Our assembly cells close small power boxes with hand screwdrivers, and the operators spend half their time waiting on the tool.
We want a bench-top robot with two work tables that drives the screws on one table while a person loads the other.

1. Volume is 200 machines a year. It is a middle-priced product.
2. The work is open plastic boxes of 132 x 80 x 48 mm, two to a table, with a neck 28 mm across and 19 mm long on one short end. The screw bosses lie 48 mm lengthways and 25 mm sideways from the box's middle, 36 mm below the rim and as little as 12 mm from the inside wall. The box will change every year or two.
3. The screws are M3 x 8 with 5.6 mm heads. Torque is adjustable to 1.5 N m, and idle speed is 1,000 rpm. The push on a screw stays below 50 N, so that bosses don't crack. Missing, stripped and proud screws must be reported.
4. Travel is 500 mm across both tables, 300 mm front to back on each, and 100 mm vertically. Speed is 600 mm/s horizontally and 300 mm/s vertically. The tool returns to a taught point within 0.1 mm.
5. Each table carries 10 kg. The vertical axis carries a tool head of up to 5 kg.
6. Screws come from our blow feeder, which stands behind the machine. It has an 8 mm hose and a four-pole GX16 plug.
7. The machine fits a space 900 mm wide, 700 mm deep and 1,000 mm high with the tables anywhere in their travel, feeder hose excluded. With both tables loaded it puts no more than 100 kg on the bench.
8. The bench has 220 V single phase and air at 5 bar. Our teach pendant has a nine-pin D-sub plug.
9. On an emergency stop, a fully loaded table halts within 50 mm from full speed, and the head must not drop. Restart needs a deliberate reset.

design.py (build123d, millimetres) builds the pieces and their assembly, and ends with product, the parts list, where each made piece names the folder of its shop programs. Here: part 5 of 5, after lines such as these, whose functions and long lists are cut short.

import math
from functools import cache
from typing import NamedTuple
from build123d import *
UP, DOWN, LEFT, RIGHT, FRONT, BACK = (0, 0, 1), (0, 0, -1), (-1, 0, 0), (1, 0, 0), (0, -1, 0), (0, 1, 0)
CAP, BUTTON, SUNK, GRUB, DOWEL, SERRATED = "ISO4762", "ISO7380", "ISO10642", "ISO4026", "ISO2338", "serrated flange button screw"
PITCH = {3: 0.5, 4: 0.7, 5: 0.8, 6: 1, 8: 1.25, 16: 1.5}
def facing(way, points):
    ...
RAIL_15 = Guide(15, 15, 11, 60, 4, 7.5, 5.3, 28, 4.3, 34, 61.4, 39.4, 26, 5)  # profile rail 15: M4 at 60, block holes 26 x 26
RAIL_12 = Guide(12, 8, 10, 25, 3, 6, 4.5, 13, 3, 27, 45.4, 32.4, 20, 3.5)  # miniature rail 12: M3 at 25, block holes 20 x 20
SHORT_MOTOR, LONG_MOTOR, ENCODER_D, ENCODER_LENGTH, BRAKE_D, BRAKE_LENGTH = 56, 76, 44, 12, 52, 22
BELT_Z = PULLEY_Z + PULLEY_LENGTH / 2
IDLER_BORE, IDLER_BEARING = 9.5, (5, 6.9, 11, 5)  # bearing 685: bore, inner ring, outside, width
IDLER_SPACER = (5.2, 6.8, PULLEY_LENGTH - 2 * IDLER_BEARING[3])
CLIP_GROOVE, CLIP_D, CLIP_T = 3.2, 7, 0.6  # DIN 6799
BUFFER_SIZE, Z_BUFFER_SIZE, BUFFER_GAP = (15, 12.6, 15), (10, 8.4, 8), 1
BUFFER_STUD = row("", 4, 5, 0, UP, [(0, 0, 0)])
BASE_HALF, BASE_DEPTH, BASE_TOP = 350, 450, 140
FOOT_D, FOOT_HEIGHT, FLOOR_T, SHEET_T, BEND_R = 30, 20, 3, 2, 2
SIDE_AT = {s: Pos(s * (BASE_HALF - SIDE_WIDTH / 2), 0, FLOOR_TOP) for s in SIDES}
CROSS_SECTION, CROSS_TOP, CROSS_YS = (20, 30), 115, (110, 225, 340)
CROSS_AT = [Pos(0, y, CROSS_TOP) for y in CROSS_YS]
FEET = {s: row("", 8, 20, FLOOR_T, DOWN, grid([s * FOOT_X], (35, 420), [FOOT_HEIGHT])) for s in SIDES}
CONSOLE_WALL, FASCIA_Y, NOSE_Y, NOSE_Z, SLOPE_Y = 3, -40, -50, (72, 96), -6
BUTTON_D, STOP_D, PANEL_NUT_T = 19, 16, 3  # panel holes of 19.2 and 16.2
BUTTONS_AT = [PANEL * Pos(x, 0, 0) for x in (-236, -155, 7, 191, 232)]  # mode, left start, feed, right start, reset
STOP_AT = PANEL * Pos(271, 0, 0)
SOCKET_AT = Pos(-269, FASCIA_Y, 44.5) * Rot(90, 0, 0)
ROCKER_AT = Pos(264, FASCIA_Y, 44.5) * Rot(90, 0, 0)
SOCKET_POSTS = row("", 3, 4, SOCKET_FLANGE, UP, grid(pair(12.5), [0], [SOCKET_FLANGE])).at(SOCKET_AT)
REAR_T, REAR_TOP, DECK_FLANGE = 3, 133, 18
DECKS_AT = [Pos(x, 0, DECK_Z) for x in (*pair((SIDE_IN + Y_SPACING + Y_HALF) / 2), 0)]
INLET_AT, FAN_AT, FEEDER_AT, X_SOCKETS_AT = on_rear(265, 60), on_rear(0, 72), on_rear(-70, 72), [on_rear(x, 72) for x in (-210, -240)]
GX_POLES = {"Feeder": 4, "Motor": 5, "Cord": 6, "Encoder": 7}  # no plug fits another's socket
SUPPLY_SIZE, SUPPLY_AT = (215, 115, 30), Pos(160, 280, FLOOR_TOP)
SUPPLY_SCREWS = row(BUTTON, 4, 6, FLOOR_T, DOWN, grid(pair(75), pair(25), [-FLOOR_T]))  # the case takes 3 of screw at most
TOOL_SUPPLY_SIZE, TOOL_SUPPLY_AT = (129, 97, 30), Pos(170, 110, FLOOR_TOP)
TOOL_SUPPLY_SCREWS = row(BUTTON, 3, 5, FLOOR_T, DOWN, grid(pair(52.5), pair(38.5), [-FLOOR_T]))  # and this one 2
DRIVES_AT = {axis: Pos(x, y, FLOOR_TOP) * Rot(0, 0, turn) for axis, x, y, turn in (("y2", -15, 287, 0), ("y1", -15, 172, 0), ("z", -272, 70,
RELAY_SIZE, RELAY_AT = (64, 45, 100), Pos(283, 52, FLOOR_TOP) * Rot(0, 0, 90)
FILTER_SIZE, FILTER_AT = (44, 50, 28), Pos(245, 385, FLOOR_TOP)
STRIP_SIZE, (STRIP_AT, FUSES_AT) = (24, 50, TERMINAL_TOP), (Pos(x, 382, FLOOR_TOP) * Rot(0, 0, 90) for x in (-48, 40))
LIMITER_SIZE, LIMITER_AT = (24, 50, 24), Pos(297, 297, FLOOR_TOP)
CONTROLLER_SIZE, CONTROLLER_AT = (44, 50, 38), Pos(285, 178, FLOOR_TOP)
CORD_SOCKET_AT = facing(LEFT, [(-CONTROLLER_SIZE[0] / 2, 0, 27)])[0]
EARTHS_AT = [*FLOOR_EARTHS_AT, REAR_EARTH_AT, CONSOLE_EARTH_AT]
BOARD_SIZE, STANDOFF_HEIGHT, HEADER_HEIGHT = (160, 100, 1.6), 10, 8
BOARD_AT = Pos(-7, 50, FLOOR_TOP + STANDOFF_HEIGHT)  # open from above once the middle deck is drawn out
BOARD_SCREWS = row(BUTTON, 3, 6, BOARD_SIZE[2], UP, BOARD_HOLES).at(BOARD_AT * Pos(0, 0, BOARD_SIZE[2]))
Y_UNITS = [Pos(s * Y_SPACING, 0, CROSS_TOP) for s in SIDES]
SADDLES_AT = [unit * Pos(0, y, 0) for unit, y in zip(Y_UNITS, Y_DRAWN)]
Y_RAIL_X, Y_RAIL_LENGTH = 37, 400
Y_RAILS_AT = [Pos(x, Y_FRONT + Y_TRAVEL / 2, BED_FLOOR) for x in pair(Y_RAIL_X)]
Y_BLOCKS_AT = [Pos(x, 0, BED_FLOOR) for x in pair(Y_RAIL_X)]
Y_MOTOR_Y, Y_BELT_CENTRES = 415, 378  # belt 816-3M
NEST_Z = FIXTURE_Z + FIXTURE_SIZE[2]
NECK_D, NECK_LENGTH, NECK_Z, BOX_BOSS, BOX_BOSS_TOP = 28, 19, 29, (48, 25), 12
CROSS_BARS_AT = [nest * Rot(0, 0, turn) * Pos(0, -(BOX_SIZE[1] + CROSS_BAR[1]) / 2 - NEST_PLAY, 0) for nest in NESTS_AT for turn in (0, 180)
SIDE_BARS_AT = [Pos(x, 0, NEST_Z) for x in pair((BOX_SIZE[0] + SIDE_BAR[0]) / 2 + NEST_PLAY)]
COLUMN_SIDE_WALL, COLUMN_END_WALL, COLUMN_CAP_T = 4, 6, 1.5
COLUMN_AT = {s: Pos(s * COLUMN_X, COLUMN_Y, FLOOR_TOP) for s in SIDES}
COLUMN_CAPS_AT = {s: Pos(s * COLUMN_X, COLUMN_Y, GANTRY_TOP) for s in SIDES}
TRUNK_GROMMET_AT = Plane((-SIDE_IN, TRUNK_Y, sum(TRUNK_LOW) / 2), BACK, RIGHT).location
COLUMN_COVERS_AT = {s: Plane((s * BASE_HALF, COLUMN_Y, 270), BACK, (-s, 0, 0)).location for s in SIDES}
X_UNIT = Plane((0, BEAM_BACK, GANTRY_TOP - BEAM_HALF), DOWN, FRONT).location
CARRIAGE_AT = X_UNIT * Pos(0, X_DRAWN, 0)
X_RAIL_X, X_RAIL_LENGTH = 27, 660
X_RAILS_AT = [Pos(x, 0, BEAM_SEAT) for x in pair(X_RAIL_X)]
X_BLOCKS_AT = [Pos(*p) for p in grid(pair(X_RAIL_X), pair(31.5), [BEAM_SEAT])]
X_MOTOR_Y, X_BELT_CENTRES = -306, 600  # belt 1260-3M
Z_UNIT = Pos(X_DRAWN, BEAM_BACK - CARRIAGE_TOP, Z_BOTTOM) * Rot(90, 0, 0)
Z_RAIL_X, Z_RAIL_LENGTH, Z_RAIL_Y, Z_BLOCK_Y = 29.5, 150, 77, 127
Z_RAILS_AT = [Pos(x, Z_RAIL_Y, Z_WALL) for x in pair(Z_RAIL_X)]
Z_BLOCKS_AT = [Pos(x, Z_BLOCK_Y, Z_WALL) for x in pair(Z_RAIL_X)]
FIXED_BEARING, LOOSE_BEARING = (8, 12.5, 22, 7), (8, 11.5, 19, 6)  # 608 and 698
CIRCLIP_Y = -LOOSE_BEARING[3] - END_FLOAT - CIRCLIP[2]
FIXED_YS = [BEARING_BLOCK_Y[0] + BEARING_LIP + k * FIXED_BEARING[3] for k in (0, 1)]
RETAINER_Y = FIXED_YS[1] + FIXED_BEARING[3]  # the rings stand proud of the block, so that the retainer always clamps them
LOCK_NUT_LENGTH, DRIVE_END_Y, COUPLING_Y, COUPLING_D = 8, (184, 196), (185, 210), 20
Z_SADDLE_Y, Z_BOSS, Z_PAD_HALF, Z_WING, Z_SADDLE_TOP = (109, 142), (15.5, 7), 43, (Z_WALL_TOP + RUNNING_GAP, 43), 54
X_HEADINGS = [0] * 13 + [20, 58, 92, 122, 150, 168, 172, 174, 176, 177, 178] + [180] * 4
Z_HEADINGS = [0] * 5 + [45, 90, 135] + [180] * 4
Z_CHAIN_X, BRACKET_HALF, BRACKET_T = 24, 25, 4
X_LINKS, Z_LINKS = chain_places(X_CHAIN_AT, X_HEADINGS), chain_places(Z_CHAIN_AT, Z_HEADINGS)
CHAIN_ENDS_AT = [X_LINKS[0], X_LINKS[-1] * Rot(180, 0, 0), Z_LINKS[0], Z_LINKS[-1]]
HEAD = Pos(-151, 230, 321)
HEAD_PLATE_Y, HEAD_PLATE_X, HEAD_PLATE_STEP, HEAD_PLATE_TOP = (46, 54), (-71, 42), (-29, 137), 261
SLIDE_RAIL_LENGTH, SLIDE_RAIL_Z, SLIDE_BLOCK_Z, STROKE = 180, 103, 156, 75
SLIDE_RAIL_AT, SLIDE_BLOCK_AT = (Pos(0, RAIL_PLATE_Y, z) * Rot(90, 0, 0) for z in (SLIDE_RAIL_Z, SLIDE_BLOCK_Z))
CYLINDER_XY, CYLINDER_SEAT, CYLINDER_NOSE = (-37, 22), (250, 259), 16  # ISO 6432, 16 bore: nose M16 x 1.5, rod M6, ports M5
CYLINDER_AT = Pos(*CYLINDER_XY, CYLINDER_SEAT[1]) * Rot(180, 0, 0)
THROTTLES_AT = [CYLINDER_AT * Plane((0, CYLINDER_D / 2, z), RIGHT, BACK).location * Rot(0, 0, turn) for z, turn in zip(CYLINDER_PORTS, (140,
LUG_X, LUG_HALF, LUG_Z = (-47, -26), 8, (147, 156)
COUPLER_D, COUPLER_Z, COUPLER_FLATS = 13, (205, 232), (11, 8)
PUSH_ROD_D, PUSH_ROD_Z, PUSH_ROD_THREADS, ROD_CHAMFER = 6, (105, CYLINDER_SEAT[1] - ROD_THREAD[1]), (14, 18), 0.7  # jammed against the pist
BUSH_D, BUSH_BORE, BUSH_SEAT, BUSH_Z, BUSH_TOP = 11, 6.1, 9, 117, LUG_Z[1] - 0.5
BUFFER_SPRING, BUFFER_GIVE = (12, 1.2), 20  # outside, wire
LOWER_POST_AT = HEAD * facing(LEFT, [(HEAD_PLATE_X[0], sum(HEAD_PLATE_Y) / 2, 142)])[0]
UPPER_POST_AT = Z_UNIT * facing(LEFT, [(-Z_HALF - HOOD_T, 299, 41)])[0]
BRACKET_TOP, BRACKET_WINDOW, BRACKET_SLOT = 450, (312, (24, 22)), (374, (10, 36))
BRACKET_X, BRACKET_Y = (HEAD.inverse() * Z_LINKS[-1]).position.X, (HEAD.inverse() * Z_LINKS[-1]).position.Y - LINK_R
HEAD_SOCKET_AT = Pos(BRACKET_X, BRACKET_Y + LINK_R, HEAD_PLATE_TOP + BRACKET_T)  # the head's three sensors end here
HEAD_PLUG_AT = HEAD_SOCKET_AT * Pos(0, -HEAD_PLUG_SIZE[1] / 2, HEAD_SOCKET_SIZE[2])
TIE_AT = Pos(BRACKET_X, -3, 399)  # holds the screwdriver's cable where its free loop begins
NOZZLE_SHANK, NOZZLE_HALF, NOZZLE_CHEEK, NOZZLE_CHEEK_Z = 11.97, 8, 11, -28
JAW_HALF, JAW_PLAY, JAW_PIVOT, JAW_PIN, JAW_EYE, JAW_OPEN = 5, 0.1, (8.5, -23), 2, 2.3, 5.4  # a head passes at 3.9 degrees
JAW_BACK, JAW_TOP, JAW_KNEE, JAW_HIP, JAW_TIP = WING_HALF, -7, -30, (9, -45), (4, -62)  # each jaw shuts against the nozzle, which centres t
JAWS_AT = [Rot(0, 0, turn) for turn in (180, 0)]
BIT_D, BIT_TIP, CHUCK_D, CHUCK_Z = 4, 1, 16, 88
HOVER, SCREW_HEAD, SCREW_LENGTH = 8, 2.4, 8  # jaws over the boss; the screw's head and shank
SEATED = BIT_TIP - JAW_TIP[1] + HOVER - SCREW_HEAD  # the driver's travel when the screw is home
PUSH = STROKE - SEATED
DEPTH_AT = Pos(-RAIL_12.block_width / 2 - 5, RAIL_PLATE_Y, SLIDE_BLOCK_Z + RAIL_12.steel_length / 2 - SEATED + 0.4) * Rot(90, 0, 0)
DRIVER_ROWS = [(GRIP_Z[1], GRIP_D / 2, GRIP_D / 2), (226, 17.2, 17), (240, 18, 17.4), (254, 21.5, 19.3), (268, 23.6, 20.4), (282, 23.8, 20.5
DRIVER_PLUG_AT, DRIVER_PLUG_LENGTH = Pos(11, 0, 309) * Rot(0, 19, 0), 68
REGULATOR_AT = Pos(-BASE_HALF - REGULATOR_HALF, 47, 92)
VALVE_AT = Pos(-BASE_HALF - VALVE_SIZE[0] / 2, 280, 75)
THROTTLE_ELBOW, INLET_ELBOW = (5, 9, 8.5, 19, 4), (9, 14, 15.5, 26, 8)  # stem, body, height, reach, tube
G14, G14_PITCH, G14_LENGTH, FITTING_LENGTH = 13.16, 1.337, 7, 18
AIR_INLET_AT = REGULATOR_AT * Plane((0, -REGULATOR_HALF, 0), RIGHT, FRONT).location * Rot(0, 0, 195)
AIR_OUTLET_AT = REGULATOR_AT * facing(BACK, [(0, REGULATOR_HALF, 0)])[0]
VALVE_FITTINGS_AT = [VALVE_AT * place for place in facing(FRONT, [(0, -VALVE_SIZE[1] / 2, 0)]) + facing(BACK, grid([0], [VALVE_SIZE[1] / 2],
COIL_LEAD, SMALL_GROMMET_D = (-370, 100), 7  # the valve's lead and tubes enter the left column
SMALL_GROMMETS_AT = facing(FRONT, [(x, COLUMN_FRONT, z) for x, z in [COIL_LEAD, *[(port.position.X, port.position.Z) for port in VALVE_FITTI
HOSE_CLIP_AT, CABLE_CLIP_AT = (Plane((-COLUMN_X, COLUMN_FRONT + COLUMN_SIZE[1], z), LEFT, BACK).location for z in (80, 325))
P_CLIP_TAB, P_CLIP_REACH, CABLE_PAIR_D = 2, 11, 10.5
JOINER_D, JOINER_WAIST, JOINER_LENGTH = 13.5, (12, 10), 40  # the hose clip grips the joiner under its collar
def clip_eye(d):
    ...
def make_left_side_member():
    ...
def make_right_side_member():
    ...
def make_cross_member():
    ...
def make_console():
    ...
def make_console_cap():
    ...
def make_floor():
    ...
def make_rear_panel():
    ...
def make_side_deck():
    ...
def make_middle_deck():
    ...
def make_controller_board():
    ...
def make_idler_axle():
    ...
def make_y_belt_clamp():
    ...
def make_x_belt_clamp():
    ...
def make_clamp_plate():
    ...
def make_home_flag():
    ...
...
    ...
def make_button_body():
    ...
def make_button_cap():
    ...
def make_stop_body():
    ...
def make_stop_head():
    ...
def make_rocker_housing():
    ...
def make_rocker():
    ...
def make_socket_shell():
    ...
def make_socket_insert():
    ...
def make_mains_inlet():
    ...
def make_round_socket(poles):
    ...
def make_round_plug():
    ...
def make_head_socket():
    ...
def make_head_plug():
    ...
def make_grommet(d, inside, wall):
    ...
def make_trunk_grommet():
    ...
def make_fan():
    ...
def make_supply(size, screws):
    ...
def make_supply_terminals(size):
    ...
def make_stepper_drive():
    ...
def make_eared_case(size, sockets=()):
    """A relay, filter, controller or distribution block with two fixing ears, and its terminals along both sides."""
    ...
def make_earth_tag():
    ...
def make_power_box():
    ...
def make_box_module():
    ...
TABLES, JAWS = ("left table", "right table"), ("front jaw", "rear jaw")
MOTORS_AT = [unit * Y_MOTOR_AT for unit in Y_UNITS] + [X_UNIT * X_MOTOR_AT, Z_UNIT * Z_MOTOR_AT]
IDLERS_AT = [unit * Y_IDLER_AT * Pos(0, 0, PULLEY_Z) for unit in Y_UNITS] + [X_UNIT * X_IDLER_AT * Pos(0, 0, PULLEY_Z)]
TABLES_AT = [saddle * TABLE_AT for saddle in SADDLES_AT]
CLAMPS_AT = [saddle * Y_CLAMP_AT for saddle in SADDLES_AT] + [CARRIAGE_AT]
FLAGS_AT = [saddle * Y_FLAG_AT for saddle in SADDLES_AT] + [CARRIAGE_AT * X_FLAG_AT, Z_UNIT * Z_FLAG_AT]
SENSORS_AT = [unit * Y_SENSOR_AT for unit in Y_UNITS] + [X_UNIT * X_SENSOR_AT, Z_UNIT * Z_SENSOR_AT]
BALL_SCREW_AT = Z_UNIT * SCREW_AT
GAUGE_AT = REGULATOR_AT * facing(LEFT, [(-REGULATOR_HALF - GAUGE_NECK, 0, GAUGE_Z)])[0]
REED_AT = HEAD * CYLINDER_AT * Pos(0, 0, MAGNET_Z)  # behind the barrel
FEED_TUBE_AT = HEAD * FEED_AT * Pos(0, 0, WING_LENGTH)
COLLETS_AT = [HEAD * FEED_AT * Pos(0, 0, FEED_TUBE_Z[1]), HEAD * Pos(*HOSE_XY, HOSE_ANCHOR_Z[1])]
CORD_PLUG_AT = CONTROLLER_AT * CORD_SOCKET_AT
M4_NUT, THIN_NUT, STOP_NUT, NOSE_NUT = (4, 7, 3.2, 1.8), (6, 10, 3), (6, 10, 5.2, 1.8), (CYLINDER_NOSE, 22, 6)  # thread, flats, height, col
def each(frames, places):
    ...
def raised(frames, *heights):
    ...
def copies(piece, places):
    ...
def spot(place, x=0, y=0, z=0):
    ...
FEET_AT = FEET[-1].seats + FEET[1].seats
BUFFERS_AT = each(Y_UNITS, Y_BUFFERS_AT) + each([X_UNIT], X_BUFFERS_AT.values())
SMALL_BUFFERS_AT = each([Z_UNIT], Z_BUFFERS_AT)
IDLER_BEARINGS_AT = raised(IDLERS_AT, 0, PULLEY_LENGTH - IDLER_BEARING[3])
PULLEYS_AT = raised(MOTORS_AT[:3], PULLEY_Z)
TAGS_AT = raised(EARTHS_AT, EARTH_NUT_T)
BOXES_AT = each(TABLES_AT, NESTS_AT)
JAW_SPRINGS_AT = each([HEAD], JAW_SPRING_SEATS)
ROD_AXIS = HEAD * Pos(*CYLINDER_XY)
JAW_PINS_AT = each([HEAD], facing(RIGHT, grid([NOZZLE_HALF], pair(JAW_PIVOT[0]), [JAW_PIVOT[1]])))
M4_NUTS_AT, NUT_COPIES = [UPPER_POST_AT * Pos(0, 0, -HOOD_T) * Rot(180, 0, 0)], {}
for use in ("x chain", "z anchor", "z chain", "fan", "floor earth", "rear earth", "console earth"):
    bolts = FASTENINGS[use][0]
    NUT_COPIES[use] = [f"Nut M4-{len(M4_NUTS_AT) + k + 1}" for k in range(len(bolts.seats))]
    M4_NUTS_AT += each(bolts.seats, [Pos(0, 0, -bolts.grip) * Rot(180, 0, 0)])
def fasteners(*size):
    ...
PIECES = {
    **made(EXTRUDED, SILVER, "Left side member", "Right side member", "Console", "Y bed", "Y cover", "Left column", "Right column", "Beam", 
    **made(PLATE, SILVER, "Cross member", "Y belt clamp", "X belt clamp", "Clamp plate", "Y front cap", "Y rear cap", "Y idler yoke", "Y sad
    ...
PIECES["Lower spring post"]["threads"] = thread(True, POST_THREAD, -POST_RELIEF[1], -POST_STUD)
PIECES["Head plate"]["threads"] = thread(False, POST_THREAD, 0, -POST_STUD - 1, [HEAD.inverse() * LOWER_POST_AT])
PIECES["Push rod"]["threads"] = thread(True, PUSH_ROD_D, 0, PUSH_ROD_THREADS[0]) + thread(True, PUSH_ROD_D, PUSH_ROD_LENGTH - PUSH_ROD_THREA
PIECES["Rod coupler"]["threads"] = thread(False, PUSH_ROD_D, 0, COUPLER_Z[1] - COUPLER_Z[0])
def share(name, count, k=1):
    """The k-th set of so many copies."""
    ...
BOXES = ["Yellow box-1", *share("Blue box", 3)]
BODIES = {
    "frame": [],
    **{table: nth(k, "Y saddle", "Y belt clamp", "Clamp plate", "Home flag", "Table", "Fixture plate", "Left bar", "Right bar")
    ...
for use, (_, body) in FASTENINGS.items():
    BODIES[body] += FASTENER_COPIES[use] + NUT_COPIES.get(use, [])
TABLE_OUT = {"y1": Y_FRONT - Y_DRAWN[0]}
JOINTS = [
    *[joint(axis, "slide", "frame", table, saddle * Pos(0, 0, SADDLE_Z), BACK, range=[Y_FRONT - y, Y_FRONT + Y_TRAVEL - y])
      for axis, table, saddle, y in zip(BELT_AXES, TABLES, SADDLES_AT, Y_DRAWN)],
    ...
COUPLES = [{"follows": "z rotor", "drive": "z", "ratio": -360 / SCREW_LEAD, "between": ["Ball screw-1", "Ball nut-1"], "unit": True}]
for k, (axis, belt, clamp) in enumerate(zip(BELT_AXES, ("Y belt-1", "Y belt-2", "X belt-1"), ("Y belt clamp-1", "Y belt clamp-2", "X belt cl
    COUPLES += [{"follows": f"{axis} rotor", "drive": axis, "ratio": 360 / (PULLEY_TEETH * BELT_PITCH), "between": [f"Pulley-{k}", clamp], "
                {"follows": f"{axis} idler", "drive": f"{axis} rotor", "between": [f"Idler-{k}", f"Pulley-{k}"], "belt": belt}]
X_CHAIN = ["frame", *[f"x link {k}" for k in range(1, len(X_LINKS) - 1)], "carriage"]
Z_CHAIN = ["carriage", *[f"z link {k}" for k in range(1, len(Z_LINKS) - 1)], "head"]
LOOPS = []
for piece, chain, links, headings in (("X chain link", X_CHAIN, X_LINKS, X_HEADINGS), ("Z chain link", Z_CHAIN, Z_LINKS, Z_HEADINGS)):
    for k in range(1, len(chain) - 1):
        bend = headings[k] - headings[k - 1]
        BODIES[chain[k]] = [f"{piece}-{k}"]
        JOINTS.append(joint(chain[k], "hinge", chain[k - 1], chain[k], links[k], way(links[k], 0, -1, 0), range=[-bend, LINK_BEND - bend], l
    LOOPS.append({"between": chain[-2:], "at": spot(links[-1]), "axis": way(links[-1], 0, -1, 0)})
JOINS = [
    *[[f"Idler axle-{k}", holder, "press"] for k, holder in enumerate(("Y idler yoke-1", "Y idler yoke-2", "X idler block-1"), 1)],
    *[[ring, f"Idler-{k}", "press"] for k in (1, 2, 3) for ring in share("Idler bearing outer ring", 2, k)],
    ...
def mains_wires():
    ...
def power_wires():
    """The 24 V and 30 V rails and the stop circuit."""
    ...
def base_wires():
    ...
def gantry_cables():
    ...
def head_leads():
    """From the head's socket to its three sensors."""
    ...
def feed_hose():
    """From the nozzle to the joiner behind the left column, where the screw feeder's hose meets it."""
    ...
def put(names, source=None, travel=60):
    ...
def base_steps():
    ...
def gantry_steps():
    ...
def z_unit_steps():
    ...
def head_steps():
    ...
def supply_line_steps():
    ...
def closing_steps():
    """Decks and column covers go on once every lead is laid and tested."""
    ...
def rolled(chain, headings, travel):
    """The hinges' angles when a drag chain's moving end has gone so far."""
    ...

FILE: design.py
def show():
    steps, now = [], {"x": 0, "z": 0, "y1": 0, "y2": 0}
    dip = CROSS_TOP + NEST_Z + BOX_BOSS_TOP + HOVER - HEAD.position.Z - JAW_TIP[1]

    def go(seconds, **aim):
        start = dict(now)
        count = max(1, *[math.ceil(abs(aim.get(axis, now[axis]) - now[axis]) / 5) for axis in "xz"])
        for k in range(1, count + 1):
            now.update({axis: round(start[axis] + (aim[axis] - start[axis]) * k / count, 3) for axis in aim})
            steps.append({"move": now | rolled(X_CHAIN, X_HEADINGS, now["x"]) | rolled(Z_CHAIN, Z_HEADINGS, now["z"]), "seconds": round(seconds / count, 3), "steady": True})

    for turn, (box, axis, corner, others) in enumerate(((0, "y1", (1, -1), {}), (2, "y2", (-1, -1), TABLE_OUT)), 1):
        x, y, _ = spot(BOXES_AT[box], corner[0] * BOX_BOSS[0], corner[1] * BOX_BOSS[1])
        go(1 if others else 0.5, x=x - HEAD.position.X, **{axis: HEAD.position.Y - y}, **others)
        go(0.3, z=dip)
        steps += [{"move": {"stroke": SEATED - SCREW_LENGTH}, "seconds": 0.3},
                  {"move": {"stroke": STROKE, "buffer": PUSH + SCREW_LENGTH}, "seconds": 0.1},
                  {"move": {"buffer": PUSH, "spindle": 360 * turn * SCREW_LENGTH / PITCH[3]}, "seconds": 1, "steady": True},
                  {"move": {"stroke": SEATED, "buffer": 0}, "seconds": 0.05},
                  {"move": {"stroke": 0}, "seconds": 0.3}]
        go(0.3, z=0)
    return steps


if __name__ == "__main__":
    assembly = Compound(children=[
        Location() * make_floor(),  # Floor-1
        SIDE_AT[-1] * make_left_side_member(),  # Left side member-1
        SIDE_AT[1] * make_right_side_member(),  # Right side member-1
        *copies(make_cross_member(), CROSS_AT),  # Cross member
        Location() * make_console(),  # Console-1
        *copies(make_console_cap(), [Pos(-BASE_HALF - SHEET_T, 0, 0), Pos(BASE_HALF, 0, 0)]),  # Console cap
        Location() * make_rear_panel(),  # Rear panel-1
        *copies(make_side_deck(), DECKS_AT[:2]),  # Side deck
        DECKS_AT[2] * make_middle_deck(),  # Middle deck-1
        *copies(make_rubber_pad(FOOT_D, FOOT_D - 5, FOOT_HEIGHT), FEET_AT),  # Foot
        *copies(make_pad_stud(FOOT_D, FEET[1]), FEET_AT),  # Foot stud
        BOARD_AT * make_controller_board(),  # Controller board-1
        *copies(make_nut(3, 5.5, STANDOFF_HEIGHT), raised(BOARD_SCREWS.seats, -BOARD_SIZE[2] - STANDOFF_HEIGHT)),  # Standoff
        SUPPLY_AT * make_supply(SUPPLY_SIZE, SUPPLY_SCREWS),  # Power supply-1
        TOOL_SUPPLY_AT * make_supply(TOOL_SUPPLY_SIZE, TOOL_SUPPLY_SCREWS),  # Tool supply-1
        SUPPLY_AT * make_supply_terminals(SUPPLY_SIZE),  # Power supply terminals-1
        TOOL_SUPPLY_AT * make_supply_terminals(TOOL_SUPPLY_SIZE),  # Tool supply terminals-1
        *copies(make_stepper_drive(), DRIVES_AT.values()),  # Stepper drive
        RELAY_AT * make_eared_case(RELAY_SIZE),  # Stop relay-1
        FILTER_AT * make_eared_case(FILTER_SIZE),  # Mains filter-1
        STRIP_AT * make_eared_case(STRIP_SIZE),  # Terminal block-1
        FUSES_AT * make_eared_case(STRIP_SIZE),  # Fuse block-1
        LIMITER_AT * make_eared_case(LIMITER_SIZE),  # Inrush limiter-1
        CONTROLLER_AT * make_eared_case(CONTROLLER_SIZE, [CORD_SOCKET_AT]),  # Driver controller-1
        CORD_PLUG_AT * make_round_plug(),  # Cord plug-1
        *copies(make_earth_nut(), EARTHS_AT),  # Earth nut
        *copies(make_earth_tag(), TAGS_AT),  # Earth tag
        INLET_AT * make_mains_inlet(),  # Mains inlet-1
        FAN_AT * Pos(0, 0, -REAR_T) * make_fan(),  # Fan-1
        FEEDER_AT * make_round_socket(GX_POLES["Feeder"]),  # Feeder socket-1
        X_SOCKETS_AT[0] * make_round_socket(GX_POLES["Motor"]),  # Motor socket-1
        X_SOCKETS_AT[1] * make_round_socket(GX_POLES["Encoder"]),  # Encoder socket-1
        X_SOCKETS_AT[0] * make_round_plug(),  # Motor plug-1
        X_SOCKETS_AT[1] * make_round_plug(),  # Encoder plug-1
        *copies(make_grommet(SMALL_GROMMET_D, 4, COLUMN_END_WALL), SMALL_GROMMETS_AT),  # Small grommet
        TRUNK_GROMMET_AT * make_trunk_grommet(),  # Trunk grommet-1
        *copies(make_button_body(), BUTTONS_AT),  # Button
        *copies(make_button_cap(), BUTTONS_AT[:4]),  # Blue button cap
        BUTTONS_AT[4] * make_button_cap(),  # Green button cap-1
        *copies(make_nut(BUTTON_D, 22, PANEL_NUT_T), raised(BUTTONS_AT, -CONSOLE_WALL - PANEL_NUT_T)),  # Button nut
        STOP_AT * make_stop_body(),  # Stop button-1
        STOP_AT * make_stop_head(),  # Stop button head-1
        *copies(make_nut(STOP_D, 19, PANEL_NUT_T), raised([STOP_AT * Pos(0, 0, -CONSOLE_WALL), *raised([FEEDER_AT, *X_SOCKETS_AT], -REAR_T)], -PANEL_NUT_T)),  # Panel nut
        ROCKER_AT * make_rocker_housing(),  # Power switch-1
        ROCKER_AT * make_rocker(),  # Power rocker-1
        SOCKET_AT * make_socket_shell(),  # Pendant socket-1
        SOCKET_AT * make_socket_insert(),  # Pendant socket insert-1
        *copies(make_hexagon_post(4.8, 5, SOCKET_POSTS.length), SOCKET_POSTS.seats),  # Socket post
        *copies(make_y_bed(), Y_UNITS),  # Y bed
        *copies(make_y_cover(), Y_UNITS),  # Y cover
        *copies(make_y_front_cap(), Y_UNITS),  # Y front cap
        *copies(make_y_rear_cap(), Y_UNITS),  # Y rear cap
        *copies(make_y_idler_yoke(), Y_UNITS),  # Y idler yoke
        *copies(make_rail(RAIL_15, Y_RAIL_LENGTH), each(Y_UNITS, Y_RAILS_AT)),  # Y rail
        *copies(make_rail_block(RAIL_15), each(SADDLES_AT, Y_BLOCKS_AT)),  # Y block
        *copies(make_motor_case(SHORT_MOTOR), MOTORS_AT[:2]),  # Y motor
        *copies(make_motor_shaft(SHORT_MOTOR), MOTORS_AT[:2]),  # Y motor shaft
        *copies(make_motor_can(ENCODER_D, ENCODER_LENGTH), raised(MOTORS_AT[:2], -SHORT_MOTOR)),  # Y encoder
        *copies(make_belt(Y_BELT_CENTRES), raised(MOTORS_AT[:2], BELT_Z)),  # Y belt
        *copies(make_y_belt_clamp(), CLAMPS_AT[:2]),  # Y belt clamp
        *copies(make_y_saddle(), SADDLES_AT),  # Y saddle
        *copies(make_table(), TABLES_AT),  # Table
        *copies(make_fixture_plate(), TABLES_AT),  # Fixture plate
        *copies(make_cross_bar(), each(TABLES_AT, CROSS_BARS_AT)),  # Cross bar
        *copies(make_left_bar(), each(TABLES_AT, SIDE_BARS_AT[:1])),  # Left bar
        *copies(make_right_bar(), each(TABLES_AT, SIDE_BARS_AT[1:])),  # Right bar
        BOXES_AT[0] * make_power_box(),  # Yellow box-1
        *copies(make_power_box(), BOXES_AT[1:]),  # Blue box
        *copies(make_box_module(), BOXES_AT),  # Box module
        *copies(make_pulley(), PULLEYS_AT),  # Pulley
        *copies(make_idler(), IDLERS_AT),  # Idler
        *copies(make_idler_axle(), IDLERS_AT),  # Idler axle
        *copies(make_inner_ring(IDLER_BEARING), IDLER_BEARINGS_AT),  # Idler bearing inner ring

        *copies(make_outer_ring(IDLER_BEARING), IDLER_BEARINGS_AT),  # Idler bearing outer ring
        *copies(make_ring(*IDLER_SPACER), raised(IDLERS_AT, IDLER_BEARING[3])),  # Idler spacer
        *copies(make_clip(CLIP_GROOVE, CLIP_D, CLIP_T, 2.7), raised(IDLERS_AT, -CLIP_T)),  # E-clip
        *copies(make_clamp_plate(), CLAMPS_AT),  # Clamp plate
        *copies(make_home_flag(), FLAGS_AT),  # Home flag
        *copies(make_home_sensor(), SENSORS_AT),  # Home sensor
        *copies(make_rubber_pad(*BUFFER_SIZE), BUFFERS_AT),  # Buffer
        *copies(make_pad_stud(BUFFER_SIZE[0], BUFFER_STUD), BUFFERS_AT),  # Buffer stud
        *copies(make_rubber_pad(*Z_BUFFER_SIZE), SMALL_BUFFERS_AT),  # Small buffer
        *copies(make_pad_stud(Z_BUFFER_SIZE[0], BUFFER_STUD), SMALL_BUFFERS_AT),  # Small buffer stud
        COLUMN_AT[-1] * make_left_column(),  # Left column-1
        COLUMN_AT[1] * make_right_column(),  # Right column-1
        *copies(make_column_cap(), COLUMN_CAPS_AT.values()),  # Column cap
        *copies(make_column_cover(), COLUMN_COVERS_AT.values()),  # Column cover
        X_UNIT * make_beam(),  # Beam-1
        X_UNIT * make_beam_cover(),  # Beam cover-1
        X_UNIT * make_x_idler_block(),  # X idler block-1
        *copies(make_rail(RAIL_15, X_RAIL_LENGTH), each([X_UNIT], X_RAILS_AT)),  # X rail
        *copies(make_rail_block(RAIL_15), each([CARRIAGE_AT], X_BLOCKS_AT)),  # X block
        MOTORS_AT[2] * make_motor_case(LONG_MOTOR),  # X motor-1
        MOTORS_AT[2] * make_motor_shaft(LONG_MOTOR),  # X motor shaft-1
        MOTORS_AT[2] * Pos(0, 0, -LONG_MOTOR) * make_motor_can(ENCODER_D, ENCODER_LENGTH),  # X encoder-1
        X_UNIT * Pos(0, X_MOTOR_Y, BELT_Z) * Rot(0, 0, 180) * make_belt(X_BELT_CENTRES),  # X belt-1
        CARRIAGE_AT * make_x_belt_clamp(),  # X belt clamp-1
        CARRIAGE_AT * make_x_carriage(),  # X carriage-1
        Z_UNIT * make_z_bed(),  # Z bed-1
        Z_UNIT * make_z_foot(),  # Z foot-1
        Z_UNIT * make_bearing_block(),  # Bearing block-1
        BALL_SCREW_AT * Pos(0, 0, RETAINER_Y) * make_bearing_retainer(),  # Bearing retainer-1
        Z_UNIT * make_z_motor_plate(),  # Z motor plate-1
        Z_UNIT * make_z_cover(),  # Z cover-1
        Z_UNIT * make_motor_hood(),  # Motor hood-1
        Z_UNIT * make_chain_mast(),  # Chain mast-1
        Z_UNIT * make_z_saddle(),  # Z saddle-1
        *copies(make_rail(RAIL_12, Z_RAIL_LENGTH), each([Z_UNIT], Z_RAILS_AT)),  # Z rail
        *copies(make_rail_block(RAIL_12), each([Z_UNIT], Z_BLOCKS_AT)),  # Z block
        MOTORS_AT[3] * make_motor_case(SHORT_MOTOR),  # Z motor-1
        MOTORS_AT[3] * Rot(0, 0, 90) * make_motor_shaft(SHORT_MOTOR),  # Z motor shaft-1
        MOTORS_AT[3] * Pos(0, 0, -SHORT_MOTOR) * make_motor_can(BRAKE_D, BRAKE_LENGTH),  # Z brake-1
        MOTORS_AT[3] * Pos(0, 0, -SHORT_MOTOR - BRAKE_LENGTH) * make_motor_can(ENCODER_D, ENCODER_LENGTH),  # Z encoder-1
        BALL_SCREW_AT * make_ball_screw(),  # Ball screw-1
        BALL_SCREW_AT * Pos(0, 0, Z_SADDLE_Y[1]) * make_ball_nut(),  # Ball nut-1
        *copies(make_inner_ring(FIXED_BEARING), raised([BALL_SCREW_AT], *FIXED_YS)),  # Fixed bearing inner ring
        *copies(make_outer_ring(FIXED_BEARING), raised([BALL_SCREW_AT], *FIXED_YS)),  # Fixed bearing outer ring
        BALL_SCREW_AT * Pos(0, 0, -LOOSE_BEARING[3]) * make_inner_ring(LOOSE_BEARING),  # Loose bearing inner ring-1
        BALL_SCREW_AT * Pos(0, 0, -LOOSE_BEARING[3]) * make_outer_ring(LOOSE_BEARING),  # Loose bearing outer ring-1
        BALL_SCREW_AT * Pos(0, 0, CIRCLIP_Y) * make_circlip(),  # Circlip-1
        BALL_SCREW_AT * Pos(0, 0, RETAINER_Y) * make_lock_nut(),  # Bearing lock nut-1
        BALL_SCREW_AT * Pos(0, 0, COUPLING_Y[0]) * make_coupling(),  # Coupling-1
        UPPER_POST_AT * make_upper_spring_post(),  # Upper spring post-1
        LOWER_POST_AT * make_lower_spring_post(),  # Lower spring post-1
        facing(BALANCE_WAY, BALANCE_ENDS)[0] * make_balance_spring(),  # Balance spring-1
        *copies(make_chain_link(), X_LINKS[1:-1]),  # X chain link
        *copies(make_chain_link(), Z_LINKS[1:-1]),  # Z chain link
        *copies(make_chain_end(), CHAIN_ENDS_AT),  # Chain end
        HEAD * make_head_plate(),  # Head plate-1
        HEAD * make_rail_plate(),  # Rail plate-1
        HEAD * SLIDE_RAIL_AT * make_rail(RAIL_12, SLIDE_RAIL_LENGTH),  # Slide rail-1
        HEAD * SLIDE_BLOCK_AT * make_rail_block(RAIL_12),  # Slide block-1
        HEAD * make_slide_plate(),  # Slide plate-1
        HEAD * make_driver_clamp(),  # Driver clamp-1
        HEAD * make_push_lug(),  # Push lug-1
        ROD_AXIS * Pos(0, 0, BUSH_Z) * make_guide_bush(),  # Guide bush-1
        ROD_AXIS * Pos(0, 0, PUSH_ROD_Z[0]) * make_push_rod(),  # Push rod-1
        ROD_AXIS * Pos(0, 0, COUPLER_Z[0]) * make_rod_coupler(),  # Rod coupler-1
        ROD_AXIS * Pos(0, 0, BUSH_TOP) * make_stop_sleeve(),  # Stop sleeve-1
        ROD_AXIS * Pos(0, 0, LUG_Z[1]) * make_buffer_spring(),  # Buffer spring-1
        ROD_AXIS * Pos(0, 0, COUPLER_Z[1]) * make_nut(*THIN_NUT),  # Rod lock nut-1
        ROD_AXIS * Pos(0, 0, BUSH_Z) * Rot(180, 0, 0) * make_nut(*STOP_NUT),  # Rod stop nut-1
        HEAD * make_cylinder_mount(),  # Cylinder mount-1
        HEAD * CYLINDER_AT * make_cylinder_body(),  # Cylinder-1
        HEAD * CYLINDER_AT * make_cylinder_rod(),  # Cylinder rod-1
        ROD_AXIS * Pos(0, 0, CYLINDER_SEAT[0] - NOSE_NUT[2]) * make_nut(*NOSE_NUT),  # Cylinder nut-1
        REED_AT * make_reed_switch(),  # Reed switch-1
        REED_AT * make_switch_band(),  # Switch band-1
        HEAD * DEPTH_AT * make_depth_sensor(),  # Depth sensor-1
        HEAD * HEAD_SOCKET_AT * make_head_socket(),  # Head socket-1
        HEAD * HEAD_PLUG_AT * make_head_plug(),  # Head plug-1
        *copies(make_throttle_stem(), each([HEAD], THROTTLES_AT)),  # Throttle stem
        *copies(make_swivel(*THROTTLE_ELBOW), each([HEAD], THROTTLES_AT)),  # Throttle elbow
        HEAD * make_chain_bracket(),  # Chain bracket-1
        HEAD * TIE_AT * make_cable_tie(),  # Cable tie-1
        HEAD * make_hose_bracket(),  # Hose bracket-1
        HEAD * make_ring_sensor(),  # Ring sensor-1
        HEAD * make_hose_anchor(),  # Hose anchor-1
        *copies(make_hose_collet(), COLLETS_AT),  # Hose collet
        HEAD * make_nozzle_holder(),  # Nozzle holder-1
        HEAD * make_nozzle(),  # Nozzle-1
        FEED_TUBE_AT * make_feed_tube(),  # Feed tube-1
        *copies(make_jaw(), each([HEAD], JAWS_AT)),  # Jaw
        *copies(make_jaw_spring(), JAW_SPRINGS_AT),  # Jaw spring
        *copies(make_spring_pin(JAW_PIN, 2 * NOZZLE_HALF), JAW_PINS_AT),  # Jaw pin
        HEAD * make_driver_housing(),  # Driver housing-1
        *copies(make_driver_plate(), [HEAD * Pos(0, LABEL_Y, z) * Rot(90, 0, 0) for z in LABEL_ZS]),  # Driver plate
        HEAD * make_driver_switch(),  # Driver switch-1
        HEAD * make_driver_nose(),  # Driver nose-1
        HEAD * make_driver_spindle(),  # Driver spindle-1
        HEAD * make_bit(),  # Bit-1
        HEAD * DRIVER_PLUG_AT * make_driver_socket(),  # Driver socket-1
        HEAD * DRIVER_PLUG_AT * make_driver_plug(),  # Driver plug-1
        HEAD * Pos(-3, 0, DRIVER_ROWS[-1][0]) * make_driver_hanger(),  # Driver hanger-1
        REGULATOR_AT * make_regulator_body(),  # Regulator-1
        REGULATOR_AT * make_regulator_knob(),  # Regulator knob-1
        REGULATOR_AT * Pos(0, 0, 23) * make_ring(18, 27, 5),  # Regulator ring-1
        GAUGE_AT * make_gauge_case(),  # Gauge-1
        GAUGE_AT * make_gauge_dial(),  # Gauge dial-1
        AIR_INLET_AT * make_elbow_stem(),  # Inlet stem-1
        AIR_INLET_AT * make_swivel(*INLET_ELBOW),  # Inlet elbow-1
        AIR_OUTLET_AT * make_fitting(G14, G14_LENGTH, 16),  # Outlet fitting-1
        VALVE_AT * make_valve_body(),  # Valve-1
        VALVE_AT * make_valve_coil(),  # Valve coil-1
        *copies(make_fitting(5, 4, 10), VALVE_FITTINGS_AT),  # Valve fitting
        HOSE_CLIP_AT * make_p_clip(JOINER_WAIST[0]),  # Hose clip-1
        HOSE_CLIP_AT * facing(BACK, [clip_eye(JOINER_WAIST[0])])[0] * make_hose_joiner(),  # Hose joiner-1
        CABLE_CLIP_AT * make_p_clip(CABLE_PAIR_D),  # Cable clip-1
        *copies(make_nut(*M4_NUT), M4_NUTS_AT),  # Nut M4
        *fasteners(CAP, 3, 6),  # Cap screw M3x6
        *fasteners(CAP, 3, 8),  # Cap screw M3x8
        *fasteners(CAP, 3, 10),  # Cap screw M3x10
        *fasteners(CAP, 3, 16),  # Cap screw M3x16
        *fasteners(CAP, 3, 20),  # Cap screw M3x20
        *fasteners(CAP, 3, 25),  # Cap screw M3x25
        *fasteners(CAP, 4, 10),  # Cap screw M4x10
        *fasteners(CAP, 4, 12),  # Cap screw M4x12
        *fasteners(CAP, 4, 14),  # Cap screw M4x14
        *fasteners(CAP, 4, 16),  # Cap screw M4x16
        *fasteners(CAP, 4, 20),  # Cap screw M4x20
        *fasteners(CAP, 4, 25),  # Cap screw M4x25
        *fasteners(CAP, 5, 16),  # Cap screw M5x16
        *fasteners(CAP, 5, 25),  # Cap screw M5x25
        *fasteners(CAP, 6, 12),  # Cap screw M6x12
        *fasteners(BUTTON, 3, 5),  # Button screw M3x5
        *fasteners(BUTTON, 3, 6),  # Button screw M3x6
        *fasteners(BUTTON, 3, 8),  # Button screw M3x8
        *fasteners(BUTTON, 3, 10),  # Button screw M3x10
        *fasteners(BUTTON, 4, 6),  # Button screw M4x6
        *fasteners(BUTTON, 4, 8),  # Button screw M4x8
        *fasteners(BUTTON, 4, 10),  # Button screw M4x10
        *fasteners(BUTTON, 4, 12),  # Button screw M4x12
        *fasteners(BUTTON, 4, 14),  # Button screw M4x14
        *fasteners(BUTTON, 4, 16),  # Button screw M4x16
        *fasteners(BUTTON, 4, 20),  # Button screw M4x20
        *fasteners(BUTTON, 5, 8),  # Button screw M5x8
        *fasteners(BUTTON, 5, 16),  # Button screw M5x16
        *fasteners(SUNK, 3, 6),  # Countersunk screw M3x6
        *fasteners(SUNK, 3, 12),  # Countersunk screw M3x12
        *fasteners(SUNK, 4, 12),  # Countersunk screw M4x12
        *fasteners(SUNK, 4, 20),  # Countersunk screw M4x20
        *fasteners(SUNK, 5, 12),  # Countersunk screw M5x12
        *fasteners(SUNK, 5, 16),  # Countersunk screw M5x16
        *fasteners(SERRATED, 3, 5),  # Serrated screw M3x5
        *fasteners(SERRATED, 5, 35),  # Serrated screw M5x35
        *fasteners(SERRATED, 5, 40),  # Serrated screw M5x40
        *fasteners(GRUB, 4, 4),  # Set screw M4x4
        *fasteners(GRUB, 4, 6),  # Set screw M4x6
        *fasteners(DOWEL, 3, 8),  # Dowel 3x8
        *fasteners(DOWEL, 3, 12),  # Dowel 3x12
        *fasteners(DOWEL, 4, 12),  # Dowel 4x12
        *fasteners(DOWEL, 5, 12),  # Dowel 5x12
        *fasteners(DOWEL, 5, 24),  # Dowel 5x24
    ])

    product = {
        "name": "Desktop screw fastening robot with two tables",
        "yearly": 200,
        "pieces": PIECES,
        "bodies": BODIES,
        "joins": JOINS,
        "joints": JOINTS,
        "loops": LOOPS,
        "couples": COUPLES,
        "stops": [
            *[{"joint": "stroke", "at": at, "between": ["Cylinder rod-1", "Cylinder-1"]} for at in (0, STROKE)],
            {"joint": "buffer", "at": 0, "between": ["Guide bush-1", "Rod stop nut-1"]},
            {"joint": "buffer", "at": BUFFER_GIVE, "between": ["Stop sleeve-1", "Rod coupler-1"]},
            *[{"joint": jaw, "at": at, "between": [f"Jaw-{k}", "Nozzle-1"]} for k, jaw in enumerate(JAWS, 1) for at in (0, JAW_OPEN)],
        ],
        "followers": [{"joint": jaw, "between": [f"Jaw-{k}", "Bit-1"], "toward": -1} for k, jaw in enumerate(JAWS, 1)],
        "springs": [
            {"copy": "Balance spring-1", "from": ["head", list(BALANCE_ENDS[0])], "to": ["carriage", list(BALANCE_ENDS[1])]},
            {"copy": "Buffer spring-1", "from": ["driver", spot(ROD_AXIS, z=LUG_Z[1])], "to": ["piston", spot(ROD_AXIS, z=COUPLER_Z[0])]},
            *[{"copy": f"Jaw spring-{k}", "from": ["head", spot(seat)], "to": [jaw, spot(seat, z=JAW_SPRING_LENGTH)]} for k, (jaw, seat) in enumerate(zip(JAWS, JAW_SPRINGS_AT), 1)],
        ],
        "drives": [  # rated: at full speed; peak: near standstill, on X with the current set down to spare the belt
            {"joint": "y1", "by": ["Y motor-1", "Y motor shaft-1"], "rated": 65, "peak": 120, "speed": 600},
            {"joint": "y2", "by": ["Y motor-2", "Y motor shaft-2"], "rated": 65, "peak": 120, "speed": 600},
            {"joint": "x", "by": ["X motor-1", "X motor shaft-1"], "rated": 85, "peak": 135, "speed": 600},
            {"joint": "z", "by": ["Z motor-1", "Z motor shaft-1"], "rated": 140, "peak": 600, "speed": 300, "brake": True},
            {"joint": "stroke", "by": ["Cylinder-1", "Cylinder rod-1"], "rated": 27, "peak": 38, "speed": 300},  # at the regulator's 0.19 MPa
            {"joint": "spindle", "by": ["Driver nose-1", "Driver spindle-1"], "rated": 0.35, "peak": 1.5, "speed": 6000},
        ],
        "tools": [
            {"on": "Bit-1", "at": spot(HEAD, z=BIT_TIP), "payload_kg": 0.01},  # one screw
            {"on": "Head plate-1", "at": spot(HEAD, 0, HEAD_PLATE_Y[0], HEAD_PLATE_STEP[1]), "payload_kg": 5},
            *[{"on": f"Fixture plate-{k}", "at": spot(table, z=NEST_Z), "payload_kg": 10} for k, table in enumerate(TABLES_AT, 1)],
        ],
        # Rails. 220 V, 2.3 A: inlet with 4 A fuse, filter, two-pole power switch, both supplies. Earth goes to its own stud in the floor;
        #   rear panel, console and each supply have a lead of their own from the floor, and serrated screws bond the decks to the rear panel.
        #   24 V, 14.6 A from the power supply, in 2.5 mm2 as far as the fuses. The fuse block feeds the board (0.8 A, fuse 2 A), the fan and the stop relay (0.1 A, fuse 0.5 A each).
        #   The four stepper drives (3 A, fuse 5 A each) hang on the inrush limiter and the stop relay's delayed contacts, two on each.
        #   30 V, 3.3 A from the tool supply, through an instant contact of the stop relay: driver controller and screwdriver.
        #   5 V, 1 A from the board's converter: processor, serial port, buffered step and direction lines.
        # Motors. Y1, Y2, X and Z each have a 5 A closed-loop drive, a 6 mm motor cable (4 x 0.75), a 4.5 mm encoder cable and a 4 mm signal cable from the board:
        #   Y inside the base, X by two plugs on the rear panel, Z up the left column and through the X chain. The Z brake has its own output on the board and a 2.5 mm cable.
        #   The screwdriver's 6 mm cord plugs into its controller and runs through both chains; the board's tool plug gives the controller the start and reads torque reached.
        # Inputs of the board, all at 24 V and 5 mA through optocouplers: four home sensors, four drive alarms, five buttons, feeder, tool, the stop relay's signal and contact,
        #   and by one five-core cable from the head's socket the ring sensor (screw passed), the reed switch (driver up) and the depth sensor.
        #   A screw is good when the depth is reached first and the torque then; torque alone is a proud screw, depth alone a missing or stripped one.
        # Outputs of the board: Z brake, 5/2 valve, feeder socket, screwdriver start.
        # Stop, category 1. Each NC contact of the stop button is one channel of the stop relay, which stays off until the reset button is pressed and let go.
        #   Its instant contacts cut the 30 V and the board's four outputs: the brake sets, the screwdriver lifts, the feeder's blast ends.
        #   The board brakes X and Y (a loaded table within 0.13 s and 40 mm), and after 0.3 s the delayed contacts cut the drives.
        # Air, 5 bar: inlet elbow, regulator set to 0.19 MPa, valve, two 4 mm tubes through both chains, throttles, cylinder.
        "cables": [*mains_wires(), *power_wires(), *base_wires(), *gantry_cables(), *head_leads(), feed_hose()],
        "order": [*base_steps(), *gantry_steps(), put(BOXES + share("Box module", 4), UP), *z_unit_steps(), *head_steps(), *supply_line_steps(), *closing_steps()],
        "show": show(),
        "carries": [{"on": [f"Fixture plate-{k}"], "newtons": 100} for k in (1, 2)],
        "spec": {
            "grams": 63000,
            "volts": 220,
            "watts": 450,
            "loads": [
                {"on": "Bit-1", "newtons": 38, "way": list(UP), "at": spot(HEAD, z=BIT_TIP)},  # the cylinder's whole force at 0.19 MPa
                {"on": "Chain bracket-1", "newtons": 100, "way": list(BACK), "at": spot(HEAD, BRACKET_X, BRACKET_Y - BRACKET_T, BRACKET_TOP)},  # a hand
                {"on": "Nozzle-1", "newtons": 100, "way": list(LEFT), "at": spot(HEAD, NOZZLE_HALF, 0, NOZZLE_CHEEK_Z)},  # a knock
                {"on": "Nozzle-1", "newtons": 600, "way": list(UP), "at": spot(HEAD, z=JAW_PIVOT[1])},  # Z stalled on a box that is not in its nest
            ],
            "flows": [{"of": "air", "bar": 1, "in": spot(FEED_TUBE_AT), "out": spot(HEAD, z=JAW_TIP[1] + 1), "bore": 3}],
        },
    }
